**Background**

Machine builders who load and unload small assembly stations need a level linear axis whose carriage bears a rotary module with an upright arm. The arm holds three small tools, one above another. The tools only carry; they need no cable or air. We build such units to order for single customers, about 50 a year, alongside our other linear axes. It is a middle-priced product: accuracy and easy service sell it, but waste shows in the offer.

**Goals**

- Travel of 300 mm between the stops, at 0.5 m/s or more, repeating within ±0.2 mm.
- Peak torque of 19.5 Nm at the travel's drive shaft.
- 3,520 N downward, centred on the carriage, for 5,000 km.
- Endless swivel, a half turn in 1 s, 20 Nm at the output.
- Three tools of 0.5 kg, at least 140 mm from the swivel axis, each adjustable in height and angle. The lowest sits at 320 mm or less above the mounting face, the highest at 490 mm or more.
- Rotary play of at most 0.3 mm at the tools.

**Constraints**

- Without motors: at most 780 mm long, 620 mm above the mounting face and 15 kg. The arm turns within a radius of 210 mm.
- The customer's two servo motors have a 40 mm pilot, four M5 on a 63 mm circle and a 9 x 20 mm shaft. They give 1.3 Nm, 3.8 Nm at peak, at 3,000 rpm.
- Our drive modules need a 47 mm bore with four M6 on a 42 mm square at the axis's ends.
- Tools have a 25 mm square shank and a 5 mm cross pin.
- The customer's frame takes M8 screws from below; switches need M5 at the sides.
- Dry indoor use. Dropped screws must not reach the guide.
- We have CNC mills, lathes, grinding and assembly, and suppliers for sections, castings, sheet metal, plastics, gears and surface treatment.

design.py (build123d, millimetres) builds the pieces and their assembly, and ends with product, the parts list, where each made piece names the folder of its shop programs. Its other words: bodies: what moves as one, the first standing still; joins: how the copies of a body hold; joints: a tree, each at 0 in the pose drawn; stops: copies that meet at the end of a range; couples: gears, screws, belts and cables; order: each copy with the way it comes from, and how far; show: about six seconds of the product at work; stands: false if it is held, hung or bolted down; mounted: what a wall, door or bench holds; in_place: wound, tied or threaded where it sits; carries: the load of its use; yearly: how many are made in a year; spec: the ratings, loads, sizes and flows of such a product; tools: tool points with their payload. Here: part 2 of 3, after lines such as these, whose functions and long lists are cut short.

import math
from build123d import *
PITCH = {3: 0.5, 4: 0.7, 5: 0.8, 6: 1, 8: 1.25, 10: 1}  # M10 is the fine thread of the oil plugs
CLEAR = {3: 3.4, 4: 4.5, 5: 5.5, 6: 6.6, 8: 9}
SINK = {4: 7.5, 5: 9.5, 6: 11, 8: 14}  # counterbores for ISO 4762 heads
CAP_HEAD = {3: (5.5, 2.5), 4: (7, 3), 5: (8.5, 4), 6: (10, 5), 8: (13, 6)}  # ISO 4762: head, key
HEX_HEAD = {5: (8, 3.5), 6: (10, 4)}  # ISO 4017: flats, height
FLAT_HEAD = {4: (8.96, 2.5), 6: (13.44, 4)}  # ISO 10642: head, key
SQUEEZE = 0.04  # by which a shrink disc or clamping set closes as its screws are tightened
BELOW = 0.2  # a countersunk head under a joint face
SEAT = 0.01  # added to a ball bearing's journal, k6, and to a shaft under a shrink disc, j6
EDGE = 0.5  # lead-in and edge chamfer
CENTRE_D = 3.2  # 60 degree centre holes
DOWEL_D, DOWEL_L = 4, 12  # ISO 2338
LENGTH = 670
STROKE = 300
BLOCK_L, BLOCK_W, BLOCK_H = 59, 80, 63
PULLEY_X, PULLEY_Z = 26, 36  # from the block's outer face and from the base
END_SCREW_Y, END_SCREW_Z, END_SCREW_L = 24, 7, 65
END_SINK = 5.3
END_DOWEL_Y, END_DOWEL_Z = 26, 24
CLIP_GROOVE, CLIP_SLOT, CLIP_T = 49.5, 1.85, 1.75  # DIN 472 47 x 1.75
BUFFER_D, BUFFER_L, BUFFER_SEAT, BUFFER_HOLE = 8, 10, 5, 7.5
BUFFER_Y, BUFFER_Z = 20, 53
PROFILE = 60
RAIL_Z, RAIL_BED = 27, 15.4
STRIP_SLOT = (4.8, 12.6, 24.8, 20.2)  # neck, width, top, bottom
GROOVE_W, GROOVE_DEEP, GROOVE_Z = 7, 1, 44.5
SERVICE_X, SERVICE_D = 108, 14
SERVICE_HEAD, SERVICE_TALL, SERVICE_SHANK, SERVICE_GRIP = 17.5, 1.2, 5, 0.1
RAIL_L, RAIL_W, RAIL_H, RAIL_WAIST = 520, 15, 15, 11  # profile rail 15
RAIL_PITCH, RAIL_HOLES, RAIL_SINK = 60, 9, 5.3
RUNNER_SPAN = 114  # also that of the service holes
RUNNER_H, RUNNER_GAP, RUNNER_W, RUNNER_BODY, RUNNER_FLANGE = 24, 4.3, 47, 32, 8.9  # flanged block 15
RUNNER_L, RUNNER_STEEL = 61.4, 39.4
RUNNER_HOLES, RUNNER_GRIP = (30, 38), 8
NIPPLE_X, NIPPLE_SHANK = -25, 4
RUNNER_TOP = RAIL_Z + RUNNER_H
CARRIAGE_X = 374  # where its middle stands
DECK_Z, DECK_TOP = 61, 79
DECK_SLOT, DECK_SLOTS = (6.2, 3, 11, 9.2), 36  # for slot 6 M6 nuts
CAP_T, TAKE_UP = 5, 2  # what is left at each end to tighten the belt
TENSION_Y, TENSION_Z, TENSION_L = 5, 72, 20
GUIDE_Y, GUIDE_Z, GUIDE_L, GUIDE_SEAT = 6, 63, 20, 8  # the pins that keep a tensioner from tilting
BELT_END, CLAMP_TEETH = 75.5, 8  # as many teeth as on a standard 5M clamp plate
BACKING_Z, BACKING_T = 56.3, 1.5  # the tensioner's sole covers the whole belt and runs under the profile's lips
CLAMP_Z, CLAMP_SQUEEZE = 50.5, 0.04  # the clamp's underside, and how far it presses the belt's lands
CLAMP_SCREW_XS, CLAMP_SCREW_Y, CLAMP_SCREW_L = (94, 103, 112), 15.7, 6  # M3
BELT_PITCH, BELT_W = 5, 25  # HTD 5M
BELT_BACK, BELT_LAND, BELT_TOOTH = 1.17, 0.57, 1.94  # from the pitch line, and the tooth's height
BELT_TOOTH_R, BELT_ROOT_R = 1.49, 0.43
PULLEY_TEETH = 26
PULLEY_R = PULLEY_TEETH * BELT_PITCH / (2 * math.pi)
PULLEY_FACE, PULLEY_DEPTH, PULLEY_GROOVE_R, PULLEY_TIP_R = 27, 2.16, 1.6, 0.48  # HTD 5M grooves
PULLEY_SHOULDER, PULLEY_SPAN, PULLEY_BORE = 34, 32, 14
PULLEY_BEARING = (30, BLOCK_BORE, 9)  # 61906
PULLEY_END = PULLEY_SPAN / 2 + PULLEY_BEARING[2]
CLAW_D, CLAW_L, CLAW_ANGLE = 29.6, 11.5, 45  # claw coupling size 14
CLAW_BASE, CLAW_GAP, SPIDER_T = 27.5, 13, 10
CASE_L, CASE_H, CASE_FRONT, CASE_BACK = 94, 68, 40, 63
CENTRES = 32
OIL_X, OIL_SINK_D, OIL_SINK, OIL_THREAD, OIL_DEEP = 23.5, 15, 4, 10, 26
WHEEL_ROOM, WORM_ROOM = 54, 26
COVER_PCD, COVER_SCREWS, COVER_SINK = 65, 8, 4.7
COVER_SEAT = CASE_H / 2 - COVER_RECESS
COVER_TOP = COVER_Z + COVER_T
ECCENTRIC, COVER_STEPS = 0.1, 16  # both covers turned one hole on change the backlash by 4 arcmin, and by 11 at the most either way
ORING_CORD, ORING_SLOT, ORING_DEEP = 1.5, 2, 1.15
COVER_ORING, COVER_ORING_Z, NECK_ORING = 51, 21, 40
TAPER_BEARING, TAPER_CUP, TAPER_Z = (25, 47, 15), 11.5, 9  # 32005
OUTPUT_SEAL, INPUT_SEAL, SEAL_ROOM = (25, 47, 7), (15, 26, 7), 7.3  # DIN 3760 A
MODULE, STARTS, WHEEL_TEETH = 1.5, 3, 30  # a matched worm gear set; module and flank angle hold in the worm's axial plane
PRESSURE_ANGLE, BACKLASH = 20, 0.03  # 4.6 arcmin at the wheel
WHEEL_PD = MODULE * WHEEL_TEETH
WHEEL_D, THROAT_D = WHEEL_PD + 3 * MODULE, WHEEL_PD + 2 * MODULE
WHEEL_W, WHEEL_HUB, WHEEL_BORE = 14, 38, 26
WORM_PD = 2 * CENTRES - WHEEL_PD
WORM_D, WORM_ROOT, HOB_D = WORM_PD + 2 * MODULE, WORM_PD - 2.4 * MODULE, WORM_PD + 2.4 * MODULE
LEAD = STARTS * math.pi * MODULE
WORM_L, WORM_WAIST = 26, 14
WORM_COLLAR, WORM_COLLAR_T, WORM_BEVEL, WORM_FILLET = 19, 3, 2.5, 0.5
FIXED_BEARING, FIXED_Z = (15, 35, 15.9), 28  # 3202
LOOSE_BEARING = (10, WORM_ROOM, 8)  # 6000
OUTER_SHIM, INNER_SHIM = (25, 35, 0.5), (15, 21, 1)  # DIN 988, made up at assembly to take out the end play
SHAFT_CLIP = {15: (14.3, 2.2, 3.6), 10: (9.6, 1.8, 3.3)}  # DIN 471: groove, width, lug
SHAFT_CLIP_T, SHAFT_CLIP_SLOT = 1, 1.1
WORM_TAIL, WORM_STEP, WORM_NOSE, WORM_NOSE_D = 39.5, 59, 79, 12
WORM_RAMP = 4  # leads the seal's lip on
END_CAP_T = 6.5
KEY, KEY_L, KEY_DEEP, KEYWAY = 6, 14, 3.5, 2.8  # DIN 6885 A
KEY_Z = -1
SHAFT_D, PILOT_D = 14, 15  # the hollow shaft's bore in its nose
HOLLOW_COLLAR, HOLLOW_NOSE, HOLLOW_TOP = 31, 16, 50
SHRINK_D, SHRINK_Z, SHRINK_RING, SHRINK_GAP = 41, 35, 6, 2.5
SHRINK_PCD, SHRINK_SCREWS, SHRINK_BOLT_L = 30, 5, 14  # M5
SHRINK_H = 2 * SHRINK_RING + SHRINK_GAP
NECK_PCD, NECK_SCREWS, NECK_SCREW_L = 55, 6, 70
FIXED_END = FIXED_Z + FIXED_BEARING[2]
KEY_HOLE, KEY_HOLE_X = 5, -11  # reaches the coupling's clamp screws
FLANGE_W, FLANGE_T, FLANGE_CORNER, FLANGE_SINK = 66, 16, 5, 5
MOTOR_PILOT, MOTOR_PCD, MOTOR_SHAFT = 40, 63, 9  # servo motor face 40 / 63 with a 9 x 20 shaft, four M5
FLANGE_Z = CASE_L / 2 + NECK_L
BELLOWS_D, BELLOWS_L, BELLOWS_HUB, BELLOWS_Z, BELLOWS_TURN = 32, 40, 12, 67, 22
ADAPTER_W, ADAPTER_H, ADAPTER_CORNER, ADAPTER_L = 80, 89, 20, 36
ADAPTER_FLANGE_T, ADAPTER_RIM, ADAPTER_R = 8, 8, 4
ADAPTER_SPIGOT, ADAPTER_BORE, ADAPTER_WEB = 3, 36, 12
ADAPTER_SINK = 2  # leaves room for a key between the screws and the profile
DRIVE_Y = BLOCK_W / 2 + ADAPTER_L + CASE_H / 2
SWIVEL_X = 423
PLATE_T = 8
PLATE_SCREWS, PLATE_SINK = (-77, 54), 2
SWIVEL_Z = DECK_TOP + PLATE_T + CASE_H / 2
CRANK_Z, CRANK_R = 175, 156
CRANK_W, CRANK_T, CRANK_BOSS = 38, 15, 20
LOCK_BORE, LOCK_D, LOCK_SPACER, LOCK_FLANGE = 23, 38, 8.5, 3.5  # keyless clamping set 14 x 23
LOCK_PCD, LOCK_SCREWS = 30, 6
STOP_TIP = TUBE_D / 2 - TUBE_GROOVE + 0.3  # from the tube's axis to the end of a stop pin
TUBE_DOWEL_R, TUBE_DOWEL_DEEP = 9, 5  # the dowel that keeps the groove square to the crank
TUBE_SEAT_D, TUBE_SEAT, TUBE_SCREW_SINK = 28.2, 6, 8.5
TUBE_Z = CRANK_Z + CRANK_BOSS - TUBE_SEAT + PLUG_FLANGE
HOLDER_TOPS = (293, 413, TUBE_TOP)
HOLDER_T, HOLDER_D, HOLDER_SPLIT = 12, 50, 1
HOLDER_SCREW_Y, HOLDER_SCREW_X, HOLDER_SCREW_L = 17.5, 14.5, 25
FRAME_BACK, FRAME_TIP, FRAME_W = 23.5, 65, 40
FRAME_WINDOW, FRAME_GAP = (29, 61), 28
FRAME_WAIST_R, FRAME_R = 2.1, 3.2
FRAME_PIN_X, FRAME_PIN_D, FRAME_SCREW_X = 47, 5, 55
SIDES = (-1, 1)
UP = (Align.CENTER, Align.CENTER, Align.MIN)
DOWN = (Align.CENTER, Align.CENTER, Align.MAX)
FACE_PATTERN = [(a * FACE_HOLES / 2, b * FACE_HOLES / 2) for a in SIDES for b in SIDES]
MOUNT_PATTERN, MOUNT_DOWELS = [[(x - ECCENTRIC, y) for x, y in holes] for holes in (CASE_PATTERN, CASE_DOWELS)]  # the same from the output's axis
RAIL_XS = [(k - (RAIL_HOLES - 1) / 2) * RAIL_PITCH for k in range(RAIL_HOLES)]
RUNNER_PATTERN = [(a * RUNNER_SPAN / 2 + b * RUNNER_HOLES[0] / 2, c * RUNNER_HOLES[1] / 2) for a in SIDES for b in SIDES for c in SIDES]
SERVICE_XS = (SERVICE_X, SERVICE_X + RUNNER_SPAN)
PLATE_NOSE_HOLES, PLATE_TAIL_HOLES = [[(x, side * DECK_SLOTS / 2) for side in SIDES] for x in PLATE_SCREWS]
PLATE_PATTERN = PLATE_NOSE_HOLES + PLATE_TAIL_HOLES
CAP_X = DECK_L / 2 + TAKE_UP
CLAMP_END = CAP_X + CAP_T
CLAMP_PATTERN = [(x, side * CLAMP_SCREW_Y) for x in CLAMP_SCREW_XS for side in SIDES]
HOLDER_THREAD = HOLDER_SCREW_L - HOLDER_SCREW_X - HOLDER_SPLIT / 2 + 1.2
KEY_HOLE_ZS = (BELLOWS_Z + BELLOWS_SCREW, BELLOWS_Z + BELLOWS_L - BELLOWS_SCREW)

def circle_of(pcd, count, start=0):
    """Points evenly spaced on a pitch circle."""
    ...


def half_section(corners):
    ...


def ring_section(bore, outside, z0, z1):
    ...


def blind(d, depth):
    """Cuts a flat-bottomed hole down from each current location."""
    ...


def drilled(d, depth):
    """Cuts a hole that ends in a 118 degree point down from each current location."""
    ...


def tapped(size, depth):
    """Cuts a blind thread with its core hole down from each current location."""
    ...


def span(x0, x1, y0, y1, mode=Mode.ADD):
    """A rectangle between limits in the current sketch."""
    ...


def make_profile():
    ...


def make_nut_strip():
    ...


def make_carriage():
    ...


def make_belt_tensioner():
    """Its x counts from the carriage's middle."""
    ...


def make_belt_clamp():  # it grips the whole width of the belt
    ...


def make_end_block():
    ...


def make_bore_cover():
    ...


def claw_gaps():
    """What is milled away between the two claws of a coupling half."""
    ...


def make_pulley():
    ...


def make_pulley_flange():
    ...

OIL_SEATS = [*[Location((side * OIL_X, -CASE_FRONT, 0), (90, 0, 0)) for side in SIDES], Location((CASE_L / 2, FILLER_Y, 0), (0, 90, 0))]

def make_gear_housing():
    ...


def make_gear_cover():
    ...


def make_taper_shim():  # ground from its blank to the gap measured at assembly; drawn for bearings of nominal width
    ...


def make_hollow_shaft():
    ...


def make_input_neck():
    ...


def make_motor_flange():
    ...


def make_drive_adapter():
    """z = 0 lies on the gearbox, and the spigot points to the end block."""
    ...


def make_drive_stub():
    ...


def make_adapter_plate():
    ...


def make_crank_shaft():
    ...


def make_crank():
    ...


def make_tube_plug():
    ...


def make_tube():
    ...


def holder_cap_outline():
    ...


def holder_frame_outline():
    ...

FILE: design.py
def holder_window():
    with BuildSketch() as window:
        span(*FRAME_WINDOW, -FRAME_GAP / 2, FRAME_GAP / 2)
        fillet(window.vertices(), FRAME_R)
    return window.sketch


def make_holder_frame():
    with BuildPart() as frame:
        extrude(holder_frame_outline(), amount=HOLDER_T / 2, both=True)
        extrude(holder_window(), amount=HOLDER_T / 2, both=True, mode=Mode.SUBTRACT)
        with Locations(*[Location((HOLDER_SPLIT / 2, side * HOLDER_SCREW_Y, 0), (0, -90, 0)) for side in SIDES]):
            tapped(4, HOLDER_THREAD)
        with Locations(Location((0, 0, 0), (0, -90, 0))):  # for the stop pin, drilled from the open bore
            drilled(DOWEL_D, STOP_TIP + DOWEL_L + 0.5)
        with Locations(Plane.XZ.offset(FRAME_W / 2)):  # for the pin and the set screws of what it holds
            with Locations((FRAME_PIN_X, 0)):
                blind(FRAME_PIN_D, FRAME_W)
            with Locations((FRAME_SCREW_X, 0)):
                blind(4, FRAME_W)
    return frame.part


def make_holder_cap():
    with BuildPart() as cap:
        extrude(holder_cap_outline(), amount=HOLDER_T / 2, both=True)
        with Locations(*[Location((-HOLDER_D / 2, side * HOLDER_SCREW_Y, 0), (0, -90, 0)) for side in SIDES]):
            blind(CLEAR[4], HOLDER_D / 2)
            blind(SINK[4], HOLDER_D / 2 - HOLDER_SCREW_X)
    return cap.part


# ---------------------------------------------------------------- bought parts


def make_cap_screw(size, length):  # ISO 4762
    head, key = CAP_HEAD[size]
    with BuildPart() as screw:
        revolve(half_section([(size, -length, size / 10), (size, 0), (head, 0), (head, size, size / 10), (0, size), (0, -length)]), axis=Axis.Z)
        with BuildSketch(Plane.XY.offset(size)):
            RegularPolygon(key / 2, 6, major_radius=False)
        extrude(amount=-0.55 * size, mode=Mode.SUBTRACT)
    return screw.part


def make_flat_screw(size, length):  # ISO 10642
    head, key = FLAT_HEAD[size]
    with BuildPart() as screw:
        revolve(half_section([(size, -length, size / 10), (size, (size - head) / 2), (head, 0), (0, 0), (0, -length)]), axis=Axis.Z)
        with BuildSketch():
            RegularPolygon(key / 2, 6, major_radius=False)
        extrude(amount=-0.42 * size, mode=Mode.SUBTRACT)
    return screw.part


def make_hex_bolt(size, length):  # ISO 4017
    flats, height = HEX_HEAD[size]
    with BuildPart() as bolt:
        with BuildSketch():
            RegularPolygon(flats / 2, 6, major_radius=False, rotation=30)
        extrude(amount=height)
        revolve(half_section([(1.2 * flats, 0), (1.2 * flats, height - 0.06 * flats), (0.99 * flats, height), (0, height), (0, 0)]), axis=Axis.Z, mode=Mode.INTERSECT)
        revolve(half_section([(size, -length, size / 10), (size, 0), (0, 0), (0, -length)]), axis=Axis.Z)
    return bolt.part


def make_dowel(length=DOWEL_L):
    with BuildPart() as dowel:
        Cylinder(DOWEL_D / 2, length, align=UP)
        chamfer(dowel.edges().filter_by(GeomType.CIRCLE), 0.4)
    return dowel.part


def rail_section(play=0.0):
    w, n, h = RAIL_W / 2 + play, RAIL_WAIST / 2 + play, RAIL_H
    with BuildSketch(Plane.YZ) as section:
        Polygon((0, -play), (w, -play), (w, h * 0.45), (n, h * 0.58), (n, h * 0.68), (w, h * 0.8), (w, h * 0.95 + play), (w - h * 0.05, h + play), (0, h + play), align=None)
        mirror(about=Plane.YZ)
    return section.sketch


def make_rail():
    with BuildPart() as rail:
        extrude(rail_section(), amount=RAIL_L / 2, both=True)
        with Locations(*[(x, 0, RAIL_H) for x in RAIL_XS]):
            blind(CLEAR[4], RAIL_H)
            blind(SINK[4], RAIL_SINK)
    return rail.part


NIPPLE_AT = (NIPPLE_X, -RUNNER_BODY / 2 + 0.5, GROOVE_Z - RAIL_Z)


def make_runner_block():
    with BuildPart() as block:
        with Locations((0, 0, RUNNER_H)):
            Box(RUNNER_STEEL, RUNNER_BODY, RUNNER_H - RUNNER_GAP, align=DOWN)
            Box(RUNNER_STEEL, RUNNER_W, RUNNER_FLANGE, align=DOWN)
        with Locations((0, 0, RUNNER_GAP)):  # the ball returns
            Box(RUNNER_L, RUNNER_BODY - 1, RUNNER_H - RUNNER_GAP - 1, align=UP)
        extrude(rail_section(0.05), amount=RUNNER_L / 2, both=True, mode=Mode.SUBTRACT)
        with Locations((0, 0, RUNNER_H)):  # bolted from below
            with GridLocations(*RUNNER_HOLES, 2, 2):
                blind(CLEAR[4], RUNNER_H)
                with Locations((0, 0, -RUNNER_GRIP)):
                    blind(SINK[4], RUNNER_H)
        with Locations(Location(NIPPLE_AT, (90, 0, 0))):
            blind(4, NIPPLE_SHANK + 2)
    return block.part


def make_grease_nipple():
    with BuildPart() as nipple:
        with BuildSketch():
            RegularPolygon(3, 6, major_radius=False)
        extrude(amount=2.5)
        revolve(half_section([(4, -NIPPLE_SHANK), (4, 4), (5, 5), (3.5, 6.5), (0, 6.5), (0, -NIPPLE_SHANK)]), axis=Axis.Z)
    return nipple.part


BELT_ENDS = (CARRIAGE_X - BELT_END, CARRIAGE_X + BELT_END)
BELT_RUN = LENGTH - 2 * PULLEY_X
BELT_TEETH = round((2 * BELT_RUN + PULLEY_TEETH * BELT_PITCH - 2 * BELT_END) / BELT_PITCH)
BELT_FREE = (BELT_ENDS[0] - PULLEY_X, LENGTH - PULLEY_X - BELT_ENDS[1])  # from each end to its pulley
BELT_DIP = PULLEY_Z + PULLEY_R + BELT_BACK - BACKING_Z  # by which the upper run sinks from a pulley to a clamp


def belt_point(s, h):
    """The (x, z) that lies s along the belt from its end on the idler's side, and h outside the pitch line."""
    wrap, r, held = math.pi * PULLEY_R, PULLEY_R + h, CLAMP_END - BELT_END
    s -= BELT_FREE[0]
    if s < 0:
        return PULLEY_X - s, PULLEY_Z + r - BELT_DIP * min(-s / (BELT_FREE[0] - held), 1)
    if s < wrap:
        return PULLEY_X - r * math.sin(s / PULLEY_R), PULLEY_Z + r * math.cos(s / PULLEY_R)
    if s < wrap + BELT_RUN:
        return PULLEY_X + s - wrap, PULLEY_Z - r
    s -= wrap + BELT_RUN
    if s < wrap:
        return LENGTH - PULLEY_X + r * math.sin(s / PULLEY_R), PULLEY_Z - r * math.cos(s / PULLEY_R)
    return LENGTH - PULLEY_X - s + wrap, PULLEY_Z + r - BELT_DIP * min((s - wrap) / (BELT_FREE[1] - held), 1)


def make_belt():
    length, wrap, held = BELT_TEETH * BELT_PITCH, math.pi * PULLEY_R, CLAMP_END - BELT_END
    turns = (BELT_FREE[0], BELT_FREE[0] + wrap + BELT_RUN)
    sag = BELT_ROOT_R * (1 - math.sqrt(0.5))
    flank = [(BELT_TOOTH_R, BELT_ROOT_R), (BELT_TOOTH_R + sag, sag), (BELT_TOOTH_R + BELT_ROOT_R, 0)]  # the root's fillet: along the belt, and below the land
    tooth = [*[(-along, deep) for along, deep in flank[::-1]], (0, BELT_TOOTH), *flank]
    with BuildPart() as belt:
        with BuildSketch(Plane.XZ):
            with BuildLine():
                edges, last = [], belt_point(0, -BELT_LAND)
                for k in range(BELT_TEETH):
                    points = [belt_point((k + 0.5) * BELT_PITCH + along, -BELT_LAND - deep) for along, deep in tooth]
                    edges += [Edge.make_line(last, points[0]), *[Edge.make_three_point_arc(*points[n:n + 3]) for n in (0, 2, 4)]]
                    last = points[-1]
                add(edges)
                Polyline(last, belt_point(length, -BELT_LAND), *[belt_point(s, BELT_BACK) for s in (length, length - held, turns[1] + wrap)])
                for s in turns:
                    ThreePointArc(*[belt_point(s + k * wrap / 2, BELT_BACK) for k in range(3)])
                Line(belt_point(turns[1], BELT_BACK), belt_point(turns[0] + wrap, BELT_BACK))
                Polyline(*[belt_point(s, BELT_BACK) for s in (turns[0], held, 0)], belt_point(0, -BELT_LAND))
            make_face()
        extrude(amount=BELT_W / 2, both=True)
    return belt.part


def thread_width(r):
    """Of the worm's thread at that radius, along its axis."""
    return math.pi * MODULE / 2 - (2 * r - WORM_PD) * math.tan(math.radians(PRESSURE_ANGLE))


def make_worm():
    tail, journal, half, bevel = LOOSE_BEARING[0] + SEAT, FIXED_BEARING[0] + SEAT, WORM_L / 2, (WORM_D - WORM_WAIST) / 4
    collar, centre = FIXED_Z - WORM_COLLAR_T, CENTRE_D / 2 / math.tan(math.radians(30))
    root, top = [(r, (math.pi * MODULE - thread_width(r)) / 2) for r in (WORM_ROOT / 2, WORM_D / 2 + 0.2)]
    with BuildPart() as groove:
        with BuildLine() as path:
            Helix(LEAD, LEAD, WORM_ROOT / 2)
        with BuildSketch(Plane.XZ):
            Polygon((root[0], -root[1]), (top[0], -top[1]), top, root, align=None)
        sweep(path=path.line, is_frenet=True)
    with BuildPart() as worm:
        revolve(half_section([
            (tail, -WORM_TAIL, EDGE), (tail, -FIXED_Z), (WORM_WAIST, -FIXED_Z), (WORM_WAIST, -half), (WORM_D, bevel - half), (WORM_D, half - bevel), (WORM_WAIST, half),
            (WORM_WAIST, collar - WORM_BEVEL), (WORM_COLLAR, collar), (WORM_COLLAR, FIXED_Z), (journal, FIXED_Z), (journal, WORM_STEP - WORM_RAMP), (WORM_NOSE_D, WORM_STEP),
            (WORM_NOSE_D, WORM_NOSE, EDGE), (CENTRE_D, WORM_NOSE), (0, WORM_NOSE - centre), (0, centre - WORM_TAIL), (CENTRE_D, -WORM_TAIL)]), axis=Axis.Z)
        fillet(worm.edges().filter_by(GeomType.CIRCLE).filter_by_position(Axis.Z, FIXED_Z, FIXED_Z).sort_by(SortBy.RADIUS)[0], WORM_FILLET)
        for start in range(STARTS):
            for turn in SIDES:
                with Locations(Location((0, 0, (turn - 1) * LEAD / 2), (0, 0, 360 * start / STARTS))):
                    add(groove.part, mode=Mode.SUBTRACT)
        for d, z in ((FIXED_BEARING[0], FIXED_END + INNER_SHIM[2]), (LOOSE_BEARING[0], -FIXED_Z - LOOSE_BEARING[2] - SHAFT_CLIP_SLOT)):  # circlip grooves
            revolve(ring_section(SHAFT_CLIP[d][0], d + 1, z, z + SHAFT_CLIP_SLOT), axis=Axis.Z, mode=Mode.SUBTRACT)
    return worm.part


def tooth_space(z):
    """The wheel's tooth space on +y at that height: all that the worm's thread sweeps as the two turn, so that they touch along a line."""
    hob_reach = math.sqrt(HOB_D**2 / 4 - z * z)
    root, outside = CENTRES - hob_reach, WHEEL_D / 2 + 0.25

    def flank(r, side):
        reach, angles = math.acos(min(root / r, 1)), []
        for k in range(-100, 101):
            turn = reach * k / 100
            deep = CENTRES - r * math.cos(turn)
            along = r * math.sin(turn) + LEAD * math.atan2(z, deep) / math.tau
            angles.append(side * (turn - 2 * along / WHEEL_PD) + (thread_width(math.hypot(deep, z)) + BACKLASH) / WHEEL_PD)
        return r * math.sin(side * max(angles)), r * math.cos(max(angles))

    left, right = [[flank(root + (outside - root) * (k / 8) ** 1.5, side) for k in range(9)] for side in SIDES]
    with BuildSketch(Plane.XY.offset(z)) as space:
        with BuildLine():
            Line(left[0], right[0])
            Spline(*right)
            Line(right[-1], left[-1])
            Spline(*left[::-1])
        make_face()
    return space.sketch


def make_worm_wheel():
    face = WHEEL_W / 2
    with BuildPart() as space:
        loft([tooth_space((face + 0.2) * k / 5) for k in range(-5, 6)])
    with BuildPart() as wheel:
        revolve(half_section([(WHEEL_HUB, -TAPER_Z, 0.3), (WHEEL_HUB, -face), (WHEEL_D, -face), (WHEEL_D, face), (WHEEL_BORE, face, EDGE), (WHEEL_BORE, -TAPER_Z, 0.3)]), axis=Axis.Z)
        Torus(CENTRES, CENTRES - THROAT_D / 2, mode=Mode.SUBTRACT)  # the throat
        with PolarLocations(0, WHEEL_TEETH):
            add(space.part, mode=Mode.SUBTRACT)
        Box(WHEEL_BORE / 2 + KEYWAY, KEY, 2 * TAPER_Z, align=(Align.MIN, Align.CENTER, Align.CENTER), mode=Mode.SUBTRACT)
    return wheel.part


def make_inner_ring(bore, outside, width, edge=0.3):
    with BuildPart() as ring:
        revolve(half_section([(bore + 0.32 * (outside - bore), 0), (bore + 0.32 * (outside - bore), width), (bore, width, edge), (bore, 0, edge)]), axis=Axis.Z)
    return ring.part


def make_outer_ring(bore, outside, width):  # with its balls and seals
    seal, land = bore + 0.32 * (outside - bore) + 0.1, outside - 0.3 * (outside - bore)
    with BuildPart() as ring:
        revolve(half_section([(outside, 0, 0.3), (outside, width, 0.3), (land, width), (land, width - 0.3), (seal, width - 0.3), (seal, 0.3), (land, 0.3), (land, 0)]), axis=Axis.Z)
    return ring.part


TAPER_RACE, TAPER_ANGLE = 37.4, 16  # the cup's smallest diameter and its raceway


def taper_race(z):
    return TAPER_RACE + 2 * z * math.tan(math.radians(TAPER_ANGLE))


def make_taper_cup():
    with BuildPart() as cup:
        revolve(half_section([(TAPER_BEARING[1], 0, 0.6), (TAPER_BEARING[1], TAPER_CUP), (taper_race(TAPER_CUP), TAPER_CUP), (taper_race(0), 0)]), axis=Axis.Z)
    return cup.part


def make_taper_cone():  # with its ring of rollers
    bore, _, width = TAPER_BEARING
    with BuildPart() as cone:
        revolve(half_section([(bore + 5, 0), (bore + 5, 1.5), (taper_race(1.5) - 0.08, 1.5), (taper_race(TAPER_CUP) - 0.08, TAPER_CUP), (bore + 11, width - 2), (bore + 11, width), (bore, width, 0.6), (bore, 0)]), axis=Axis.Z)
    return cone.part


def make_shaft_seal(shaft, outside, width):  # the air side lies on z = 0
    case = [(0.93, 0), (1, 0.1), (1, 0.9), (0.93, 1), (0.76, 1), (0.72, 0.95), (0.72, 0.28)]
    lip = [(0.3, 0.28), (0.25, 0.42), (0.36, 0.56), (0.36, 0.88), (0.3, 0.95), (0.23, 0.95), (0, 0.72), (0.205, 0.28), (0.22, 0)]
    with BuildPart() as seal:
        revolve(half_section([(shaft + a * (outside - shaft), b * width) for a, b in case] + [(shaft + 2 * a * width, b * width) for a, b in lip]), axis=Axis.Z)
    return seal.part


def make_end_cap():
    with BuildPart() as cap:
        Cylinder(WORM_ROOM / 2, END_CAP_T, align=DOWN)
        chamfer(cap.edges().filter_by(GeomType.CIRCLE), EDGE)
        with Locations((0, 0, -2)):
            blind(WORM_ROOM - 4, END_CAP_T)
    return cap.part


def make_o_ring(bore):
    with BuildPart() as ring:
        Torus((bore + ORING_CORD) / 2, ORING_CORD / 2)
    return ring.part


def make_bore_circlip():
    r, wide, lug, gap, hole = CLIP_GROOVE / 2, 4.4, 6.4, 7.3, 2.5
    with BuildPart() as clip:
        with BuildSketch():
            Circle(r)
            with Locations((0, -0.2 * wide)):
                Circle(r - 0.8 * wide, mode=Mode.SUBTRACT)
            span(-gap / 2 - 2 * hole, gap / 2 + 2 * hole, -r, lug - r + 1)
            Circle(r, mode=Mode.INTERSECT)
            span(-gap / 2, gap / 2, -r, 0, mode=Mode.SUBTRACT)
            with Locations(*[(side * (gap / 2 + hole), lug - r - 1.8) for side in SIDES]):
                Circle(hole / 2, mode=Mode.SUBTRACT)
        extrude(amount=CLIP_T)
    return clip.part


def make_shaft_circlip(d):
    groove, wide, lug = SHAFT_CLIP[d]
    r, gap = groove / 2, groove / 4.2
    with BuildPart() as clip:
        with BuildSketch():
            with Locations((0, 0.2 * wide)):
                Circle(r + 0.8 * wide)
            span(-gap / 2 - lug, gap / 2 + lug, -r - lug, -0.6 * r)
            Circle(r + lug, mode=Mode.INTERSECT)
            Circle(r, mode=Mode.SUBTRACT)
            span(-gap / 2, gap / 2, -r - lug, 0, mode=Mode.SUBTRACT)
            with Locations(*[(side * (gap + lug) / 2, -r - 0.3 * lug) for side in SIDES]):
                Circle(0.75, mode=Mode.SUBTRACT)
        extrude(amount=SHAFT_CLIP_T)
    return clip.part


def make_shim(bore, outside, thickness):
    with BuildPart() as shim:
        revolve(ring_section(bore, outside, 0, thickness), axis=Axis.Z)
    return shim.part


def make_key():
    with BuildPart() as key:
        with BuildSketch():
            SlotOverall(KEY_L, KEY)
        extrude(amount=KEY)
        chamfer(key.edges().filter_by(Plane.XY), 0.3)
    return key.part


OIL_PLUG_L, OIL_RING_T = 8, 1


def make_oil_plug():  # DIN 908 M10 x 1
    with BuildPart() as plug:
        revolve(half_section([(10, -OIL_PLUG_L, 0.7), (10, -1.5), (8.4, -1.5), (8.4, 0), (14, 0), (14, 3, EDGE), (0, 3), (0, -OIL_PLUG_L)]), axis=Axis.Z)
        with BuildSketch(Plane.XY.offset(3)):
            RegularPolygon(2.5, 6, major_radius=False)
        extrude(amount=-5, mode=Mode.SUBTRACT)
    return plug.part


def make_sealing_ring():  # DIN 7603
    with BuildPart() as ring:
        revolve(ring_section(10.2, 13.5, 0, OIL_RING_T), axis=Axis.Z)
    return ring.part


def make_bellows_coupling():
    fold = (BELLOWS_L - 2 * BELLOWS_HUB) / 9
    with BuildPart() as coupling:
        Cylinder(BELLOWS_D / 2, BELLOWS_L, align=UP)
        chamfer(coupling.edges().filter_by(GeomType.CIRCLE), EDGE)
        for k in range(5):
            revolve(ring_section(BELLOWS_D - 9, BELLOWS_D, BELLOWS_HUB + 2 * k * fold, BELLOWS_HUB + (2 * k + 1) * fold), axis=Axis.Z, mode=Mode.SUBTRACT)
        revolve(half_section([(WORM_NOSE_D, 0), (WORM_NOSE_D, BELLOWS_HUB), (BELLOWS_D - 10, BELLOWS_HUB), (BELLOWS_D - 10, BELLOWS_L - BELLOWS_HUB), (MOTOR_SHAFT, BELLOWS_L - BELLOWS_HUB),
                              (MOTOR_SHAFT, BELLOWS_L), (0, BELLOWS_L), (0, 0)]), axis=Axis.Z, mode=Mode.SUBTRACT)
        with Locations((-2, 0, BELLOWS_HUB / 2 - 1), (-2, 0, BELLOWS_L - BELLOWS_HUB / 2 + 1)):  # the hubs' slits
            Box(BELLOWS_D - 4, 1, BELLOWS_HUB - 2, mode=Mode.SUBTRACT)
        with Locations(*[Location((KEY_HOLE_X, BELLOWS_D / 2, z - BELLOWS_Z), (-90, 0, 0)) for z in KEY_HOLE_ZS]):  # seats of its clamp screws
            blind(SINK[4], BELLOWS_D / 2 - 8)
    return coupling.part


def make_shrink_disc():
    with BuildPart() as disc:
        revolve(half_section([(SHRINK_D, 0, EDGE), (SHRINK_D, SHRINK_RING, 0.3), (HOLLOW_NOSE + 5, SHRINK_RING), (HOLLOW_NOSE + 5, SHRINK_H - SHRINK_RING), (SHRINK_D, SHRINK_H - SHRINK_RING, 0.3),
                              (SHRINK_D, SHRINK_H, EDGE), (HOLLOW_NOSE - SQUEEZE, SHRINK_H), (HOLLOW_NOSE - SQUEEZE, 0, EDGE)]), axis=Axis.Z)
        with Locations((0, 0, SHRINK_H)):
            with PolarLocations(SHRINK_PCD / 2, SHRINK_SCREWS):
                blind(CLEAR[5], SHRINK_RING)
                blind(5, SHRINK_H)
    return disc.part


LOCK_H = CRANK_T + LOCK_SPACER + LOCK_FLANGE


def make_clamping_set():
    seam = CRANK_T + LOCK_SPACER
    with BuildPart() as lock:
        revolve(half_section([(LOCK_BORE + SQUEEZE, 0, EDGE), (LOCK_BORE + SQUEEZE, CRANK_T), (LOCK_D, CRANK_T), (LOCK_D, seam - 0.3), (LOCK_D - 1, seam), (LOCK_D, seam + 0.3), (LOCK_D, LOCK_H, EDGE),
                              (SHAFT_D - SQUEEZE, LOCK_H), (SHAFT_D - SQUEEZE, 0, EDGE)]), axis=Axis.Z)
        with Locations((0, 0, LOCK_H)):
            with PolarLocations(LOCK_PCD / 2, LOCK_SCREWS):
                blind(CLEAR[4], LOCK_FLANGE)
                blind(4, LOCK_H - CRANK_T)
        Box(LOCK_D, 1, LOCK_H, align=(Align.MIN, Align.CENTER, Align.MIN), rotation=(0, 0, 30), mode=Mode.SUBTRACT)  # its slit
    return lock.part


def make_spider():
    with BuildPart() as spider:
        with BuildSketch():
            Circle(CLAW_D / 2)
            add(claw_gaps(), mode=Mode.INTERSECT)
            add(claw_gaps(), rotation=90, mode=Mode.INTERSECT)
            Circle(PULLEY_BORE / 2 - 0.2)
            Circle(3, mode=Mode.SUBTRACT)
        extrude(amount=SPIDER_T / 2, both=True)
    return spider.part


def make_buffer():
    with BuildPart() as buffer:
        Cylinder(BUFFER_D / 2, BUFFER_L, align=UP)
        chamfer(buffer.edges().filter_by(GeomType.CIRCLE), EDGE)
    return buffer.part


def make_service_plug():
    with BuildPart() as plug:
        ribs = [corner for z in (-SERVICE_SHANK, -SERVICE_SHANK + 1.8) for corner in ((SERVICE_D - 0.8, z), (SERVICE_D + SERVICE_GRIP, z + 1), (SERVICE_D + SERVICE_GRIP, z + 1.6))]  # drawn squeezed
        revolve(half_section([*ribs, (SERVICE_D - 0.8, -1.4), (SERVICE_D - 0.8, 0), (SERVICE_HEAD, 0), (SERVICE_HEAD, SERVICE_TALL, EDGE), (0, SERVICE_TALL), (0, 0),
                              (SERVICE_D - 2.4, 0), (SERVICE_D - 2.4, -SERVICE_SHANK)]), axis=Axis.Z)
    return plug.part


NUT_L, NUT_END, NUT_W, NUT_T, NUT_RIB = 17, 6, 10.6, 5, 0.9  # slot 6 nut M6


def make_slot_nut():
    with BuildPart() as nut:
        with BuildSketch(Plane.YZ.offset(-NUT_END)) as section:
            span(-NUT_W / 2, NUT_W / 2, -NUT_T, 0)
            chamfer(section.vertices().group_by(Axis.Y)[0], 1.8)
            span(-2.95, 2.95, 0, NUT_RIB)
        extrude(amount=NUT_L)
        with Locations((0, 0, NUT_RIB)):
            blind(6, NUT_T + NUT_RIB)
    return nut.part


# ---------------------------------------------------------------- where things stand

FLIP = Rot(180, 0, 0)
BASE = Pos(0, 0, CASE_FRONT - PULLEY_Z)  # the drive gearbox's feet reach a little below the profile
MIDDLE = BASE * Pos(LENGTH / 2, 0, 0)
BLOCKS = (BASE, BASE * Pos(LENGTH, 0, 0) * Rot(0, 0, 180))
AXLES = [BASE * Pos(x, 0, PULLEY_Z) * Rot(-90, 0, 0) for x in (PULLEY_X, LENGTH - PULLEY_X)]
TOOTH_XS = (BELT_ENDS[0] - BELT_PITCH / 2, BELT_ENDS[1] + BELT_PITCH / 2)
PULLEY_TURNS = [math.degrees((tooth - axle.position.X) % BELT_PITCH / PULLEY_R) - 90 for tooth, axle in zip(TOOTH_XS, AXLES)]
PULLEYS = [axle * Rot(0, 0, turn) for axle, turn in zip(AXLES, PULLEY_TURNS)]
FACES = (Rot(0, 0, 0), FLIP)
CARRIAGE = BASE * Pos(CARRIAGE_X, 0, 0)
CARRIAGE_ENDS = (CARRIAGE * Rot(0, 0, 180), CARRIAGE)
RUNNERS = [CARRIAGE * Pos(end * RUNNER_SPAN / 2, 0, RAIL_Z) for end in SIDES]
SWIVEL = BASE * Pos(SWIVEL_X, 0, SWIVEL_Z)
DRIVE = BASE * Pos(LENGTH - PULLEY_X, DRIVE_Y, PULLEY_Z) * Rot(90, 0, 0)
WHEELS = (SWIVEL, DRIVE * Rot(0, 180, 0))  # z points to the shrink disc
GEARBOXES = [axis * Pos(-ECCENTRIC, 0, 0) for axis in (SWIVEL, DRIVE)]  # the covers stand at the middle of their range
WORMS = [box * Pos(0, CENTRES, 0) * Rot(0, -90, 0) for box in GEARBOXES]
WORM_TURN = 90 + 360 * ECCENTRIC / LEAD
COVERS = [box * face for box in GEARBOXES for face in FACES]
COVER_BORES = [cover * Pos(ECCENTRIC, 0, 0) for cover in COVERS]
TAPERS = [bore * Pos(0, 0, TAPER_Z + TAPER_BEARING[2]) * FLIP for bore in COVER_BORES]
OIL_PORTS = [box * seat * Pos(0, 0, -OIL_SINK) for box in GEARBOXES for seat in OIL_SEATS]
ADAPTER = DRIVE * Pos(0, 0, CASE_H / 2)
PLATE = BASE * Pos(SWIVEL_X, 0, DECK_TOP)
CRANK = BASE * Pos(SWIVEL_X, 0, CRANK_Z) * Rot(0, 0, 90)
TUBE = BASE * Pos(SWIVEL_X, CRANK_R, TUBE_Z)
HOLDERS = [BASE * Pos(SWIVEL_X, CRANK_R, top - HOLDER_T / 2) for top in HOLDER_TOPS]

if __name__ == "__main__":
    end_block, pulley, pulley_flange, bore_cover, buffer, dowel = make_end_block(), make_pulley(), make_pulley_flange(), make_bore_cover(), make_buffer(), make_dowel()
    pulley_inner, pulley_outer, bore_circlip = make_inner_ring(*PULLEY_BEARING), make_outer_ring(*PULLEY_BEARING), make_bore_circlip()
    runner_block, grease_nipple, belt_tensioner, belt_clamp = make_runner_block(), make_grease_nipple(), make_belt_tensioner(), make_belt_clamp()
    gear_housing, gear_cover, worm, worm_wheel, hollow_shaft = make_gear_housing(), make_gear_cover(), make_worm(), make_worm_wheel(), make_hollow_shaft()
    input_neck, motor_flange, bellows_coupling, shrink_disc = make_input_neck(), make_motor_flange(), make_bellows_coupling(), make_shrink_disc()
    taper_cup, taper_cone, key, end_cap = make_taper_cup(), make_taper_cone(), make_key(), make_end_cap()
    fixed_inner, fixed_outer, fixed_clip = make_inner_ring(*FIXED_BEARING, 0.6), make_outer_ring(*FIXED_BEARING), make_shaft_circlip(FIXED_BEARING[0])
    loose_inner, loose_outer, loose_clip = make_inner_ring(*LOOSE_BEARING), make_outer_ring(*LOOSE_BEARING), make_shaft_circlip(LOOSE_BEARING[0])
    output_seal, input_seal, cover_o_ring, neck_o_ring = make_shaft_seal(*OUTPUT_SEAL), make_shaft_seal(*INPUT_SEAL), make_o_ring(COVER_ORING), make_o_ring(NECK_ORING)
    oil_plug, sealing_ring, service_plug, slot_nut = make_oil_plug(), make_sealing_ring(), make_service_plug(), make_slot_nut()
    taper_shim, outer_shim, inner_shim = make_taper_shim(), make_shim(*OUTER_SHIM), make_shim(*INNER_SHIM)
    holder_frame, holder_cap, guide_pin = make_holder_frame(), make_holder_cap(), make_dowel(GUIDE_L)
    m4x10, m4x14, m4x16, holder_screw, neck_screw = [make_cap_screw(4, length) for length in (10, 14, 16, HOLDER_SCREW_L, NECK_SCREW_L)]
    end_screw, m6x14, m6x16, m6x20, shrink_bolt = make_cap_screw(5, END_SCREW_L), make_cap_screw(6, 14), make_cap_screw(6, 16), make_cap_screw(6, 20), make_hex_bolt(5, SHRINK_BOLT_L)
    tension_screw, clamp_screw, housing_screw, plate_bolt = make_flat_screw(4, TENSION_L), make_cap_screw(3, CLAMP_SCREW_L), make_flat_screw(6, 18), make_hex_bolt(6, 16)

    assembly = Compound(children=[
        MIDDLE * make_profile(),  # Profile-1
        MIDDLE * Pos(0, 0, STRIP_SLOT[2]) * make_nut_strip(),  # Nut strip-1
        MIDDLE * Pos(0, 0, RAIL_Z) * make_rail(),  # Rail-1
        *[MIDDLE * Pos(x, 0, RAIL_Z + RAIL_H - RAIL_SINK) * m4x16 for x in RAIL_XS],  # Rail screw
        *[BASE * Location((x, -PROFILE / 2, GROOVE_Z), (90, 0, 0)) * service_plug for x in SERVICE_XS],  # Service plug
        *[at * end_block for at in BLOCKS],  # End block
        *[at * Location((END_SINK, side * END_SCREW_Y, END_SCREW_Z), (0, -90, 0)) * end_screw for at in BLOCKS for side in SIDES],  # End screw
        *[at * Location((BLOCK_L - DOWEL_L / 2, side * END_DOWEL_Y, END_DOWEL_Z), (0, 90, 0)) * dowel for at in BLOCKS for side in SIDES],  # Block dowel
        *[at * Location((BLOCK_L - BUFFER_SEAT, side * BUFFER_Y, BUFFER_Z), (0, 90, 0)) * buffer for at in BLOCKS for side in SIDES],  # Buffer
        *[at * pulley for at in PULLEYS],  # Pulley
        *[at * face * Pos(0, 0, PULLEY_FACE / 2) * pulley_flange for at in AXLES for face in FACES],  # Pulley flange
        *[at * face * Pos(0, 0, PULLEY_SPAN / 2) * pulley_inner for at in AXLES for face in FACES],  # Pulley bearing inner
        *[at * face * Pos(0, 0, PULLEY_SPAN / 2) * pulley_outer for at in AXLES for face in FACES],  # Pulley bearing outer
        *[at * face * Pos(0, 0, PULLEY_END) * bore_circlip for at in AXLES for face in FACES],  # Bore circlip
        *[at * Rot(0, 0, 90) * face * Pos(0, 0, BLOCK_W / 2) * bore_cover for at, face in (*[(AXLES[0], face) for face in FACES], (AXLES[1], FLIP))],  # Bore cover
        BASE * make_belt(),  # Belt-1
        CARRIAGE * make_carriage(),  # Carriage-1
        *[at * runner_block for at in RUNNERS],  # Runner block
        *[at * Location(NIPPLE_AT, (90, 0, 0)) * grease_nipple for at in RUNNERS],  # Grease nipple
        *[CARRIAGE * Pos(x, y, RUNNER_TOP - RUNNER_GRIP) * FLIP * m4x14 for x, y in RUNNER_PATTERN],  # Runner screw
        *[at * belt_tensioner for at in CARRIAGE_ENDS],  # Belt tensioner
        *[at * belt_clamp for at in CARRIAGE_ENDS],  # Belt clamp
        *[at * Location((BELT_END + GUIDE_SEAT, side * GUIDE_Y, GUIDE_Z), (0, -90, 0)) * guide_pin for at in CARRIAGE_ENDS for side in SIDES],  # Guide pin

        *[at * Pos(x, y, CLAMP_Z) * FLIP * clamp_screw for at in CARRIAGE_ENDS for x, y in CLAMP_PATTERN],  # Clamp screw
        *[at * Location((CAP_X + CAP_T, side * TENSION_Y, TENSION_Z), (0, 90, 0)) * tension_screw for at in CARRIAGE_ENDS for side in SIDES],  # Tension screw
        *[at * gear_housing for at in GEARBOXES],  # Gear housing
        *[at * gear_cover for at in COVERS],  # Gear cover
        *[at * Pos(0, 0, COVER_ORING_Z) * cover_o_ring for at in COVERS],  # Cover O-ring
        *[at * Pos(x, y, COVER_TOP - COVER_SINK) * m4x10 for at in COVERS for x, y in circle_of(COVER_PCD, COVER_SCREWS)],  # Cover screw
        *[at * Pos(0, 0, COVER_TOP - SEAL_ROOM + OUTPUT_SEAL[2]) * FLIP * output_seal for at in COVER_BORES],  # Output seal
        *[at * Pos(0, 0, COVER_SEAT) * taper_shim for at in COVERS],  # Taper shim
        *[at * taper_cup for at in TAPERS],  # Taper cup
        *[at * taper_cone for at in TAPERS],  # Taper cone
        *[at * hollow_shaft for at in WHEELS],  # Hollow shaft
        *[at * Location((WHEEL_BORE / 2 - KEY_DEEP, 0, KEY_Z), (0, 90, 0)) * key for at in WHEELS],  # Key
        *[at * worm_wheel for at in WHEELS],  # Worm wheel
        *[at * Rot(0, 0, WORM_TURN) * worm for at in WORMS],  # Worm
        *[at * Pos(0, 0, FIXED_Z) * fixed_inner for at in WORMS],  # Thrust bearing inner
        *[at * Pos(0, 0, FIXED_Z) * fixed_outer for at in WORMS],  # Thrust bearing outer
        *[at * Pos(0, 0, FIXED_END) * inner_shim for at in WORMS],  # Inner shim
        *[at * Pos(0, 0, FIXED_END) * outer_shim for at in WORMS],  # Outer shim
        *[at * Pos(0, 0, FIXED_END + INNER_SHIM[2]) * fixed_clip for at in WORMS],  # Thrust circlip
        *[at * FLIP * Pos(0, 0, FIXED_Z) * loose_inner for at in WORMS],  # Tail bearing inner
        *[at * FLIP * Pos(0, 0, FIXED_Z) * loose_outer for at in WORMS],  # Tail bearing outer
        *[at * FLIP * Pos(0, 0, FIXED_Z + LOOSE_BEARING[2]) * loose_clip for at in WORMS],  # Tail circlip
        *[at * FLIP * Pos(0, 0, CASE_L / 2) * end_cap for at in WORMS],  # End cap
        *[at * Pos(0, 0, CASE_L / 2) * input_neck for at in WORMS],  # Input neck
        *[at * Pos(0, 0, CASE_L / 2 + ORING_DEEP / 2) * neck_o_ring for at in WORMS],  # Neck O-ring
        *[at * Pos(0, 0, CASE_L / 2 + SEAL_ROOM + 1) * FLIP * input_seal for at in WORMS],  # Input seal
        *[at * Location((0, 0, BELLOWS_Z), (0, 0, -BELLOWS_TURN)) * bellows_coupling for at in WORMS],  # Bellows coupling
        *[at * Pos(0, 0, FLANGE_Z) * motor_flange for at in WORMS],  # Motor flange
        *[at * Pos(x, y, FLANGE_Z + FLANGE_T - FLANGE_SINK) * neck_screw for at in WORMS for x, y in circle_of(NECK_PCD, NECK_SCREWS, 90)],  # Neck screw
        *[at * sealing_ring for at in OIL_PORTS],  # Sealing ring
        *[at * Pos(0, 0, OIL_RING_T) * oil_plug for at in OIL_PORTS],  # Oil plug
        *[at * Pos(0, 0, SHRINK_Z) * shrink_disc for at in WHEELS],  # Shrink disc
        *[at * Pos(0, 0, SHRINK_Z + SHRINK_H) * spot * shrink_bolt for at in WHEELS for spot in PolarLocations(SHRINK_PCD / 2, SHRINK_SCREWS)],  # Shrink bolt
        *[at * Pos(x, y, z - DOWEL_L / 2) * dowel for at, z in ((SWIVEL, -CASE_H / 2), (DRIVE, CASE_H / 2)) for x, y in MOUNT_DOWELS],  # Housing dowel
        ADAPTER * make_drive_adapter(),  # Drive adapter-1
        *[ADAPTER * Pos(x, y, ADAPTER_L - ADAPTER_WEB) * FLIP * m6x20 for x, y in FACE_PATTERN],  # Adapter screw
        *[ADAPTER * Pos(x, y, ADAPTER_FLANGE_T - ADAPTER_SINK) * m6x16 for x, y in MOUNT_PATTERN],  # Gearbox screw
        PULLEYS[1] * Location((0, 0, DRIVE_Y - COVER_TOP), (180, 0, 90)) * make_drive_stub(),  # Drive stub-1
        PULLEYS[1] * Pos(0, 0, CLAW_BASE + CLAW_GAP / 2) * make_spider(),  # Spider-1
        PLATE * make_adapter_plate(),  # Adapter plate-1
        *[PLATE * Pos(x, y, BELOW) * FLIP * housing_screw for x, y in MOUNT_PATTERN],  # Housing screw
        *[PLATE * Pos(x, y, PLATE_T) * plate_bolt for x, y in PLATE_NOSE_HOLES],  # Plate bolt
        *[PLATE * Pos(x, y, PLATE_T - PLATE_SINK) * m6x14 for x, y in PLATE_TAIL_HOLES],  # Plate screw
        *[PLATE * Location((x, y, -DECK_SLOT[1]), (0, 0, 180)) * slot_nut for x, y in PLATE_PATTERN],  # Slot nut
        CRANK * make_crank_shaft(),  # Crank shaft-1
        CRANK * make_crank(),  # Crank-1
        CRANK * make_clamping_set(),  # Clamping set-1
        *[CRANK * Pos(x, y, LOCK_H) * m4x10 for x, y in circle_of(LOCK_PCD, LOCK_SCREWS)],  # Clamping screw
        TUBE * make_tube_plug(),  # Tube plug-1
        TUBE * make_tube(),  # Tube-1
        CRANK * Pos(CRANK_R, 0, TUBE_SCREW_SINK) * FLIP * make_cap_screw(8, 25),  # Tube screw-1
        CRANK * Pos(CRANK_R, -TUBE_DOWEL_R, CRANK_BOSS - TUBE_SEAT - TUBE_DOWEL_DEEP) * dowel,  # Tube dowel-1
        *[at * holder_frame for at in HOLDERS],  # Holder frame
        *[at * Location((STOP_TIP, 0, 0), (0, 90, 0)) * dowel for at in HOLDERS],  # Stop pin
        *[at * holder_cap for at in HOLDERS],  # Holder cap
        *[at * Location((-HOLDER_SCREW_X, side * HOLDER_SCREW_Y, 0), (0, -90, 0)) * holder_screw for at in HOLDERS for side in SIDES],  # Holder screw
    ])


# ---------------------------------------------------------------- product


def copies(name, first, last=None):
    return [f"{name}-{k}" for k in range(first, (last or first) + 1)]


def share(name, unit, count):
    """The copies of a piece that belong to the first or the second of two like units."""
    return copies(name, (unit - 1) * count + 1, unit * count)


def made(folder, material, finish, **more):
    return {"folder": folder, "material": material, "finish": finish, **more}


def bought(name, material, finish, grams, **more):
    return {"bought": name, "material": material, "finish": finish, "grams": grams, **more}


def fastener(name, finish="zinc steel"):
    return {"bought": name, "finish": finish}


def thread(size, start, end, male=False):
    return {"male": male, "d": size, "pitch": PITCH[size], "from": list(start), "to": list(end)}


def put(names, way, travel, **more):
    return {"put": [names] if isinstance(names, str) else names, "from": list(way), "travel": travel, **more}


def first(name):
    return {"put": [name]}


def minus(way):
    return [-v for v in way]


PX, PY, PZ = [1, 0, 0], [0, 1, 0], [0, 0, 1]
NX, NY, NZ = minus(PX), minus(PY), minus(PZ)
OUTPUTS, NOSES, FRONTS = (PZ, NY), (PZ, PY), (NY, NZ)  # of the swivel's and the drive's gearbox


def pulley_steps(n):
    """An end block with its pulley; the pieces on the +y side have the odd numbers."""
    far, near = 2 * n - 1, 2 * n
    return [
        {"group": f"pulley {n}", "steps": [
            first(f"Pulley-{n}"),
            *[step for k, way in ((far, PY), (near, NY)) for step in (put(f"Pulley flange-{k}", way, 30), put([f"Pulley bearing inner-{k}", f"Pulley bearing outer-{k}"], way, 30))]]},
        first(f"End block-{n}"),
        put(f"Bore circlip-{near}", NY, 20),
        put(f"@pulley {n}", PY, 70),
        put(f"Bore circlip-{far}", PY, 20),
        put(share("Buffer", n, 2) + share("Block dowel", n, 2), (PX, NX)[n - 1], 15),
        put(f"Bore cover-{n + 1}", NY, 10),
    ]


def gearbox_steps(n):
    """A gearbox without its neck; the pieces on the output's side have the odd numbers."""
    upper, lower, out, nose = 2 * n - 1, 2 * n, OUTPUTS[n - 1], NOSES[n - 1]
    near, far = (upper, lower) if nose == out else (lower, upper)
    covers = [{"group": f"cover {k}", "steps": [first(f"Gear cover-{k}"), put(f"Taper cup-{k}", minus(way), 20), put(f"Output seal-{k}", way, 12),
                                                put(f"Taper shim-{k}", minus(way), 20), put(f"Cover O-ring-{k}", minus(way), 15)]}
              for k, way in ((upper, out), (lower, minus(out)))]
    return [
        *covers,
        {"group": f"wheel {n}", "steps": [first(f"Hollow shaft-{n}"), put(f"Key-{n}", (PX, NX)[n - 1], 10), put(f"Worm wheel-{n}", minus(nose), 45),
                                          put(f"Taper cone-{far}", minus(nose), 30), put(f"Taper cone-{near}", nose, 45)]},
        {"group": f"worm {n}", "steps": [first(f"Worm-{n}"), put([f"Thrust bearing inner-{n}", f"Thrust bearing outer-{n}"], NX, 55),
                                         put(f"Inner shim-{n}", NX, 40), put(f"Thrust circlip-{n}", NX, 40)]},
        first(f"Gear housing-{n}"),
        put(f"@cover {far}", minus(nose), 25),
        put(share("Cover screw", far, COVER_SCREWS), minus(nose), 20),
        put(f"@wheel {n}", nose, 70),
        put(f"@cover {near}", nose, 45),
        put(share("Cover screw", near, COVER_SCREWS), nose, 20),
        put(f"@worm {n}", NX, 90, lead=LEAD, at=list(WORMS[n - 1].position)),
        put([f"Tail bearing inner-{n}", f"Tail bearing outer-{n}"], PX, 25),
        put(f"Tail circlip-{n}", PX, 15),
        put(f"End cap-{n}", PX, 10),
        *[step for name, travel in (("Sealing ring", 10), ("Oil plug", 15)) for ports in [share(name, n, len(OIL_SEATS))]
          for step in (put(ports[:2], FRONTS[n - 1], travel), put(ports[2], PX, travel))],
    ]


def neck_steps(n):
    return [
        {"group": f"neck {n}", "steps": [first(f"Input neck-{n}"), put(f"Input seal-{n}", PX, 15), put(f"Neck O-ring-{n}", PX, 8)]},
        put(f"Outer shim-{n}", NX, 40),
        put(f"@neck {n}", NX, 40),
        put(f"Bellows coupling-{n}", NX, 40),
        put(f"Motor flange-{n}", NX, 15),
        put(share("Neck screw", n, NECK_SCREWS), NX, 80),
    ]


def shrink_steps(n, shaft):
    """The bolts are tightened last, with the shaft in its place."""
    nose = NOSES[n - 1]
    return [put(f"Shrink disc-{n}", nose, 20), put(shaft, OUTPUTS[n - 1], 90), put(share("Shrink bolt", n, SHRINK_SCREWS), nose, 15)]


def wheel_body(n):
    return [f"{name}-{n}" for name in ("Hollow shaft", "Key", "Worm wheel", "Shrink disc")] + share("Taper cone", n, 2) + share("Shrink bolt", n, SHRINK_SCREWS)


def worm_body(n):
    return [f"{name}-{n}" for name in ("Worm", "Thrust bearing inner", "Inner shim", "Thrust circlip", "Tail bearing inner", "Tail circlip", "Bellows coupling")]


def pulley_body(n):
    return [f"Pulley-{n}"] + share("Pulley flange", n, 2) + share("Pulley bearing inner", n, 2)


ALU, PROFILE_ALU = "aluminium 6061-T6", "aluminium 6063-T6"
BLACK, RED, CLEAR_ANODISED = "#1c1b1e anodised", "#b5121b anodised", "#d2cfc9 anodised"
BALL_STEEL = "bearing steel 100Cr6"
GUIDE = "profile rail and carriage 15, flanged, 520 long, 11.4 kN, two carriages"
WORM_SET = f"matched worm gear set, centres {CENTRES}, module {MODULE}, {STARTS} starts, {WHEEL_TEETH} teeth"
TAPER = "taper roller bearing 32005, 25 x 47 x 15"
PULLEY_BALLS, THRUST_BALLS = "ball bearing 61906-2RS, 30 x 47 x 9", "double-row angular contact ball bearing 3202, 15 x 35 x 15.9"
TRAVEL = [LENGTH / 2 - CARRIAGE_X + side * STROKE / 2 for side in SIDES]
RATIO = WHEEL_TEETH // STARTS
FEED = PULLEY_TEETH * BELT_PITCH / 360  # mm for each degree of the pulley
PAYLOAD = 0.5

product = {
    "name": "Belt axis with swivel arm",
    "yearly": 50,
    "pieces": {
        "Profile": made("profile", PROFILE_ALU, CLEAR_ANODISED),
        "Nut strip": made("nut_strip", "mild steel S235", "zinc steel"),
        "Carriage": made("carriage", PROFILE_ALU, CLEAR_ANODISED),
        "Belt tensioner": made("belt_tensioner", ALU, BLACK),
        "Belt clamp": made("belt_clamp", "steel C45", "blackened steel"),
        "End block": made("end_block", ALU, BLACK),
        "Bore cover": made("bore_cover", "acetal (POM)", "black plastic"),
        "Pulley": made("pulley", ALU, "aluminium"),
        "Pulley flange": made("pulley_flange", ALU, "aluminium"),
        "Gear housing": made("gear_housing", ALU, "aluminium"),
        "Gear cover": made("gear_cover", ALU, RED),
        "Taper shim": made("taper_shim", "stainless steel 430", "stainless steel"),
        "Hollow shaft": made("hollow_shaft", "alloy steel 42CrMo4", "ground steel"),
        "Input neck": made("input_neck", ALU, "aluminium"),
        "Motor flange": made("motor_flange", ALU, "aluminium"),
        "Drive adapter": made("drive_adapter", ALU, BLACK),
        "Drive stub": made("drive_stub", "steel C45", "steel"),
        "Adapter plate": made("adapter_plate", ALU, BLACK),
        "Crank shaft": made("crank_shaft", "alloy steel 42CrMo4", "steel"),
        "Crank": made("crank", "aluminium 7075-T6", BLACK),
        "Tube plug": made("tube_plug", "free-cutting steel 11SMnPb30", "steel"),
        "Tube": made("tube", ALU, "polished aluminium"),
        "Holder frame": made("holder_frame", ALU, BLACK),
        "Holder cap": made("holder_cap", ALU, BLACK),
        "Rail": bought(GUIDE, "bearing steel", "ground steel", 754),
        "Runner block": bought(GUIDE, "bearing steel", "ground steel", 170, threads=[thread(4, NIPPLE_AT, (NIPPLE_X, NIPPLE_AT[1] + NIPPLE_SHANK + 2, NIPPLE_AT[2]))]),
        "Grease nipple": bought("grease nipple M4 for runner blocks", "mild steel", "zinc steel", 1, threads=[thread(4, (0, 0, 0), (0, 0, -NIPPLE_SHANK), True)]),
        "Belt": bought(f"timing belt HTD 5M, 25 wide, polyurethane with steel cords, open, {BELT_TEETH * BELT_PITCH} long", "rubber", "black rubber", 149, flexible=True),
        "Pulley bearing inner": bought(PULLEY_BALLS, BALL_STEEL, "ground steel", 17),
        "Pulley bearing outer": bought(PULLEY_BALLS, BALL_STEEL, "ground steel", 32),
        "Bore circlip": bought("bore circlip DIN 472 47 x 1.75, groove 49.5 x 1.85", "spring steel", "blackened spring steel", 6.5),
        "Buffer": bought("polyurethane buffer 8 x 10, 95 Shore A, push-in", "TPU", "black plastic", 0.6),
        "Service plug": bought("push-in hole plug 14 mm with two ribs, flat head 17.5", "LDPE", "black plastic", 0.5),
        "Spider": bought("claw coupling spider size 14, 64 Shore D", "TPU", "green plastic", 5),
        # The set comes paired from a gear cutter, with journals and bore to order. At 20 N m its flanks bear 350 MPa (DIN 3996), of the 520 that CuSn12Ni allows.
        "Worm": bought(f"worm shaft of a {WORM_SET}, case-hardened, flanks and journals ground", "case-hardening steel 16MnCr5, 60 HRC", "ground steel", 163),
        "Worm wheel": bought(f"throated worm wheel of a {WORM_SET}, CuSn12Ni, bore 26 H6 with keyway", "phosphor bronze", "bronze", 149),
        "Taper cup": bought(TAPER, BALL_STEEL, "ground steel", 36),
        "Taper cone": bought(TAPER, BALL_STEEL, "ground steel", 74),
        "Thrust bearing inner": bought(THRUST_BALLS, BALL_STEEL, "ground steel", 22),
        "Thrust bearing outer": bought(THRUST_BALLS, BALL_STEEL, "ground steel", 44),
        "Tail bearing inner": {"bought": "BEARING 6000"},
        "Tail bearing outer": {"bought": "BEARING 6000"},
        "Outer shim": bought("shim ring 25 x 35 x 0.5, steel, DIN 988", "steel strip, cold rolled", "steel", 1.85),
        "Inner shim": bought("shim ring 15 x 21 x 1, steel, DIN 988", "steel strip, cold rolled", "steel", 1.33),
        "Guide pin": bought("hardened dowel pin 4 m6 x 20, steel, ISO 8734", "hardened steel, 60 HRC", "ground steel", 1.97),
        "Thrust circlip": bought("shaft circlip DIN 471 15 x 1, groove 14.3 x 1.1", "spring steel", "blackened spring steel", 0.7),
        "Tail circlip": bought("shaft circlip DIN 471 10 x 1, groove 9.6 x 1.1", "spring steel", "blackened spring steel", 0.3),
        "Output seal": bought("rotary shaft seal 25 x 47 x 7, type A, nbr", "rubber", "black rubber", 17),
        "Input seal": bought("rotary shaft seal 15 x 26 x 7, type A, nbr", "rubber", "black rubber", 5),
        "End cap": bought("sealing end cap 26 x 6.5, nbr on steel", "rubber", "black rubber", 5),
        "Cover O-ring": {"bought": f"ORING {COVER_ORING}x{ORING_CORD}"},
        "Neck O-ring": {"bought": f"ORING {NECK_ORING}x{ORING_CORD}"},
        "Key": bought("parallel key DIN6885 A 6 x 6 x 14, steel C45", "steel C45", "steel", 3.6),
        "Oil plug": bought("screw plug DIN908 M10x1, steel, hexagon socket 5", "mild steel S235", "zinc steel", 7.3, threads=[thread(10, (0, 0, -1.5), (0, 0, -OIL_PLUG_L), True)]),
        "Sealing ring": bought("flat sealing ring DIN 7603 10 x 13.5 x 1, copper, for M10", "copper", "copper", 0.5),
        "Bellows coupling": bought("metal bellows coupling 32 x 40 with clamp hubs, bores 12 and 9, 4.5 N m", "aluminium", "aluminium", 50),
        "Shrink disc": bought("shrink disc 16 x 41, clamps a 14 mm shaft, 90 N m", "steel C45", "polished steel", 105,
                              threads=[thread(5, (x, y, SHRINK_RING), (x, y, 0)) for x, y in circle_of(SHRINK_PCD, SHRINK_SCREWS)]),
        "Clamping set": bought("keyless clamping set 14 x 23, self-centring, 60 N m", "steel C45", "polished steel", 110,
                               threads=[thread(4, (x, y, LOCK_H - LOCK_FLANGE), (x, y, CRANK_T)) for x, y in circle_of(LOCK_PCD, LOCK_SCREWS)]),
        "Slot nut": bought("T-slot nut for profile, slot 6, M6, steel", "mild steel", "zinc steel", 6.1, threads=[thread(6, (0, 0, NUT_RIB), (0, 0, -NUT_T))]),
        "Block dowel": fastener("ISO2338 4x12", "steel"),
        "Housing dowel": fastener("ISO2338 4x12", "steel"),
        "Tube dowel": fastener("ISO2338 4x12", "steel"),
        "Stop pin": fastener("ISO2338 4x12", "steel"),
        # Screws go in with medium thread locker, and each gearbox is filled with synthetic gear oil; neither is a piece
        "Rail screw": fastener("ISO4762 M4x16", "blackened steel"),
        "Runner screw": fastener("ISO4762 M4x14", "blackened steel"),
        "End screw": fastener(f"ISO4762 M5x{END_SCREW_L}"),
        "Clamp screw": fastener(f"ISO4762 M3x{CLAMP_SCREW_L}", "blackened steel"),
        "Tension screw": fastener(f"ISO10642 M4x{TENSION_L}"),  # with a locking patch: it pulls against the belt and never seats
        "Cover screw": fastener("ISO4762 M4x10"),
        "Neck screw": fastener(f"ISO4762 M4x{NECK_SCREW_L}"),
        "Shrink bolt": fastener(f"ISO4017 M5x{SHRINK_BOLT_L}", "blackened steel"),
        "Adapter screw": fastener("ISO4762 M6x20"),
        "Gearbox screw": fastener("ISO4762 M6x16"),
        "Housing screw": fastener("ISO10642 M6x18"),
        "Plate bolt": fastener("ISO4017 M6x16"),  # an open spanner reaches it under the neck
        "Plate screw": fastener("ISO4762 M6x14"),
        "Clamping screw": fastener("ISO4762 M4x10", "blackened steel"),
        "Tube screw": fastener("ISO4762 M8x25"),
        "Holder screw": fastener(f"ISO4762 M4x{HOLDER_SCREW_L}", "blackened steel"),
    },
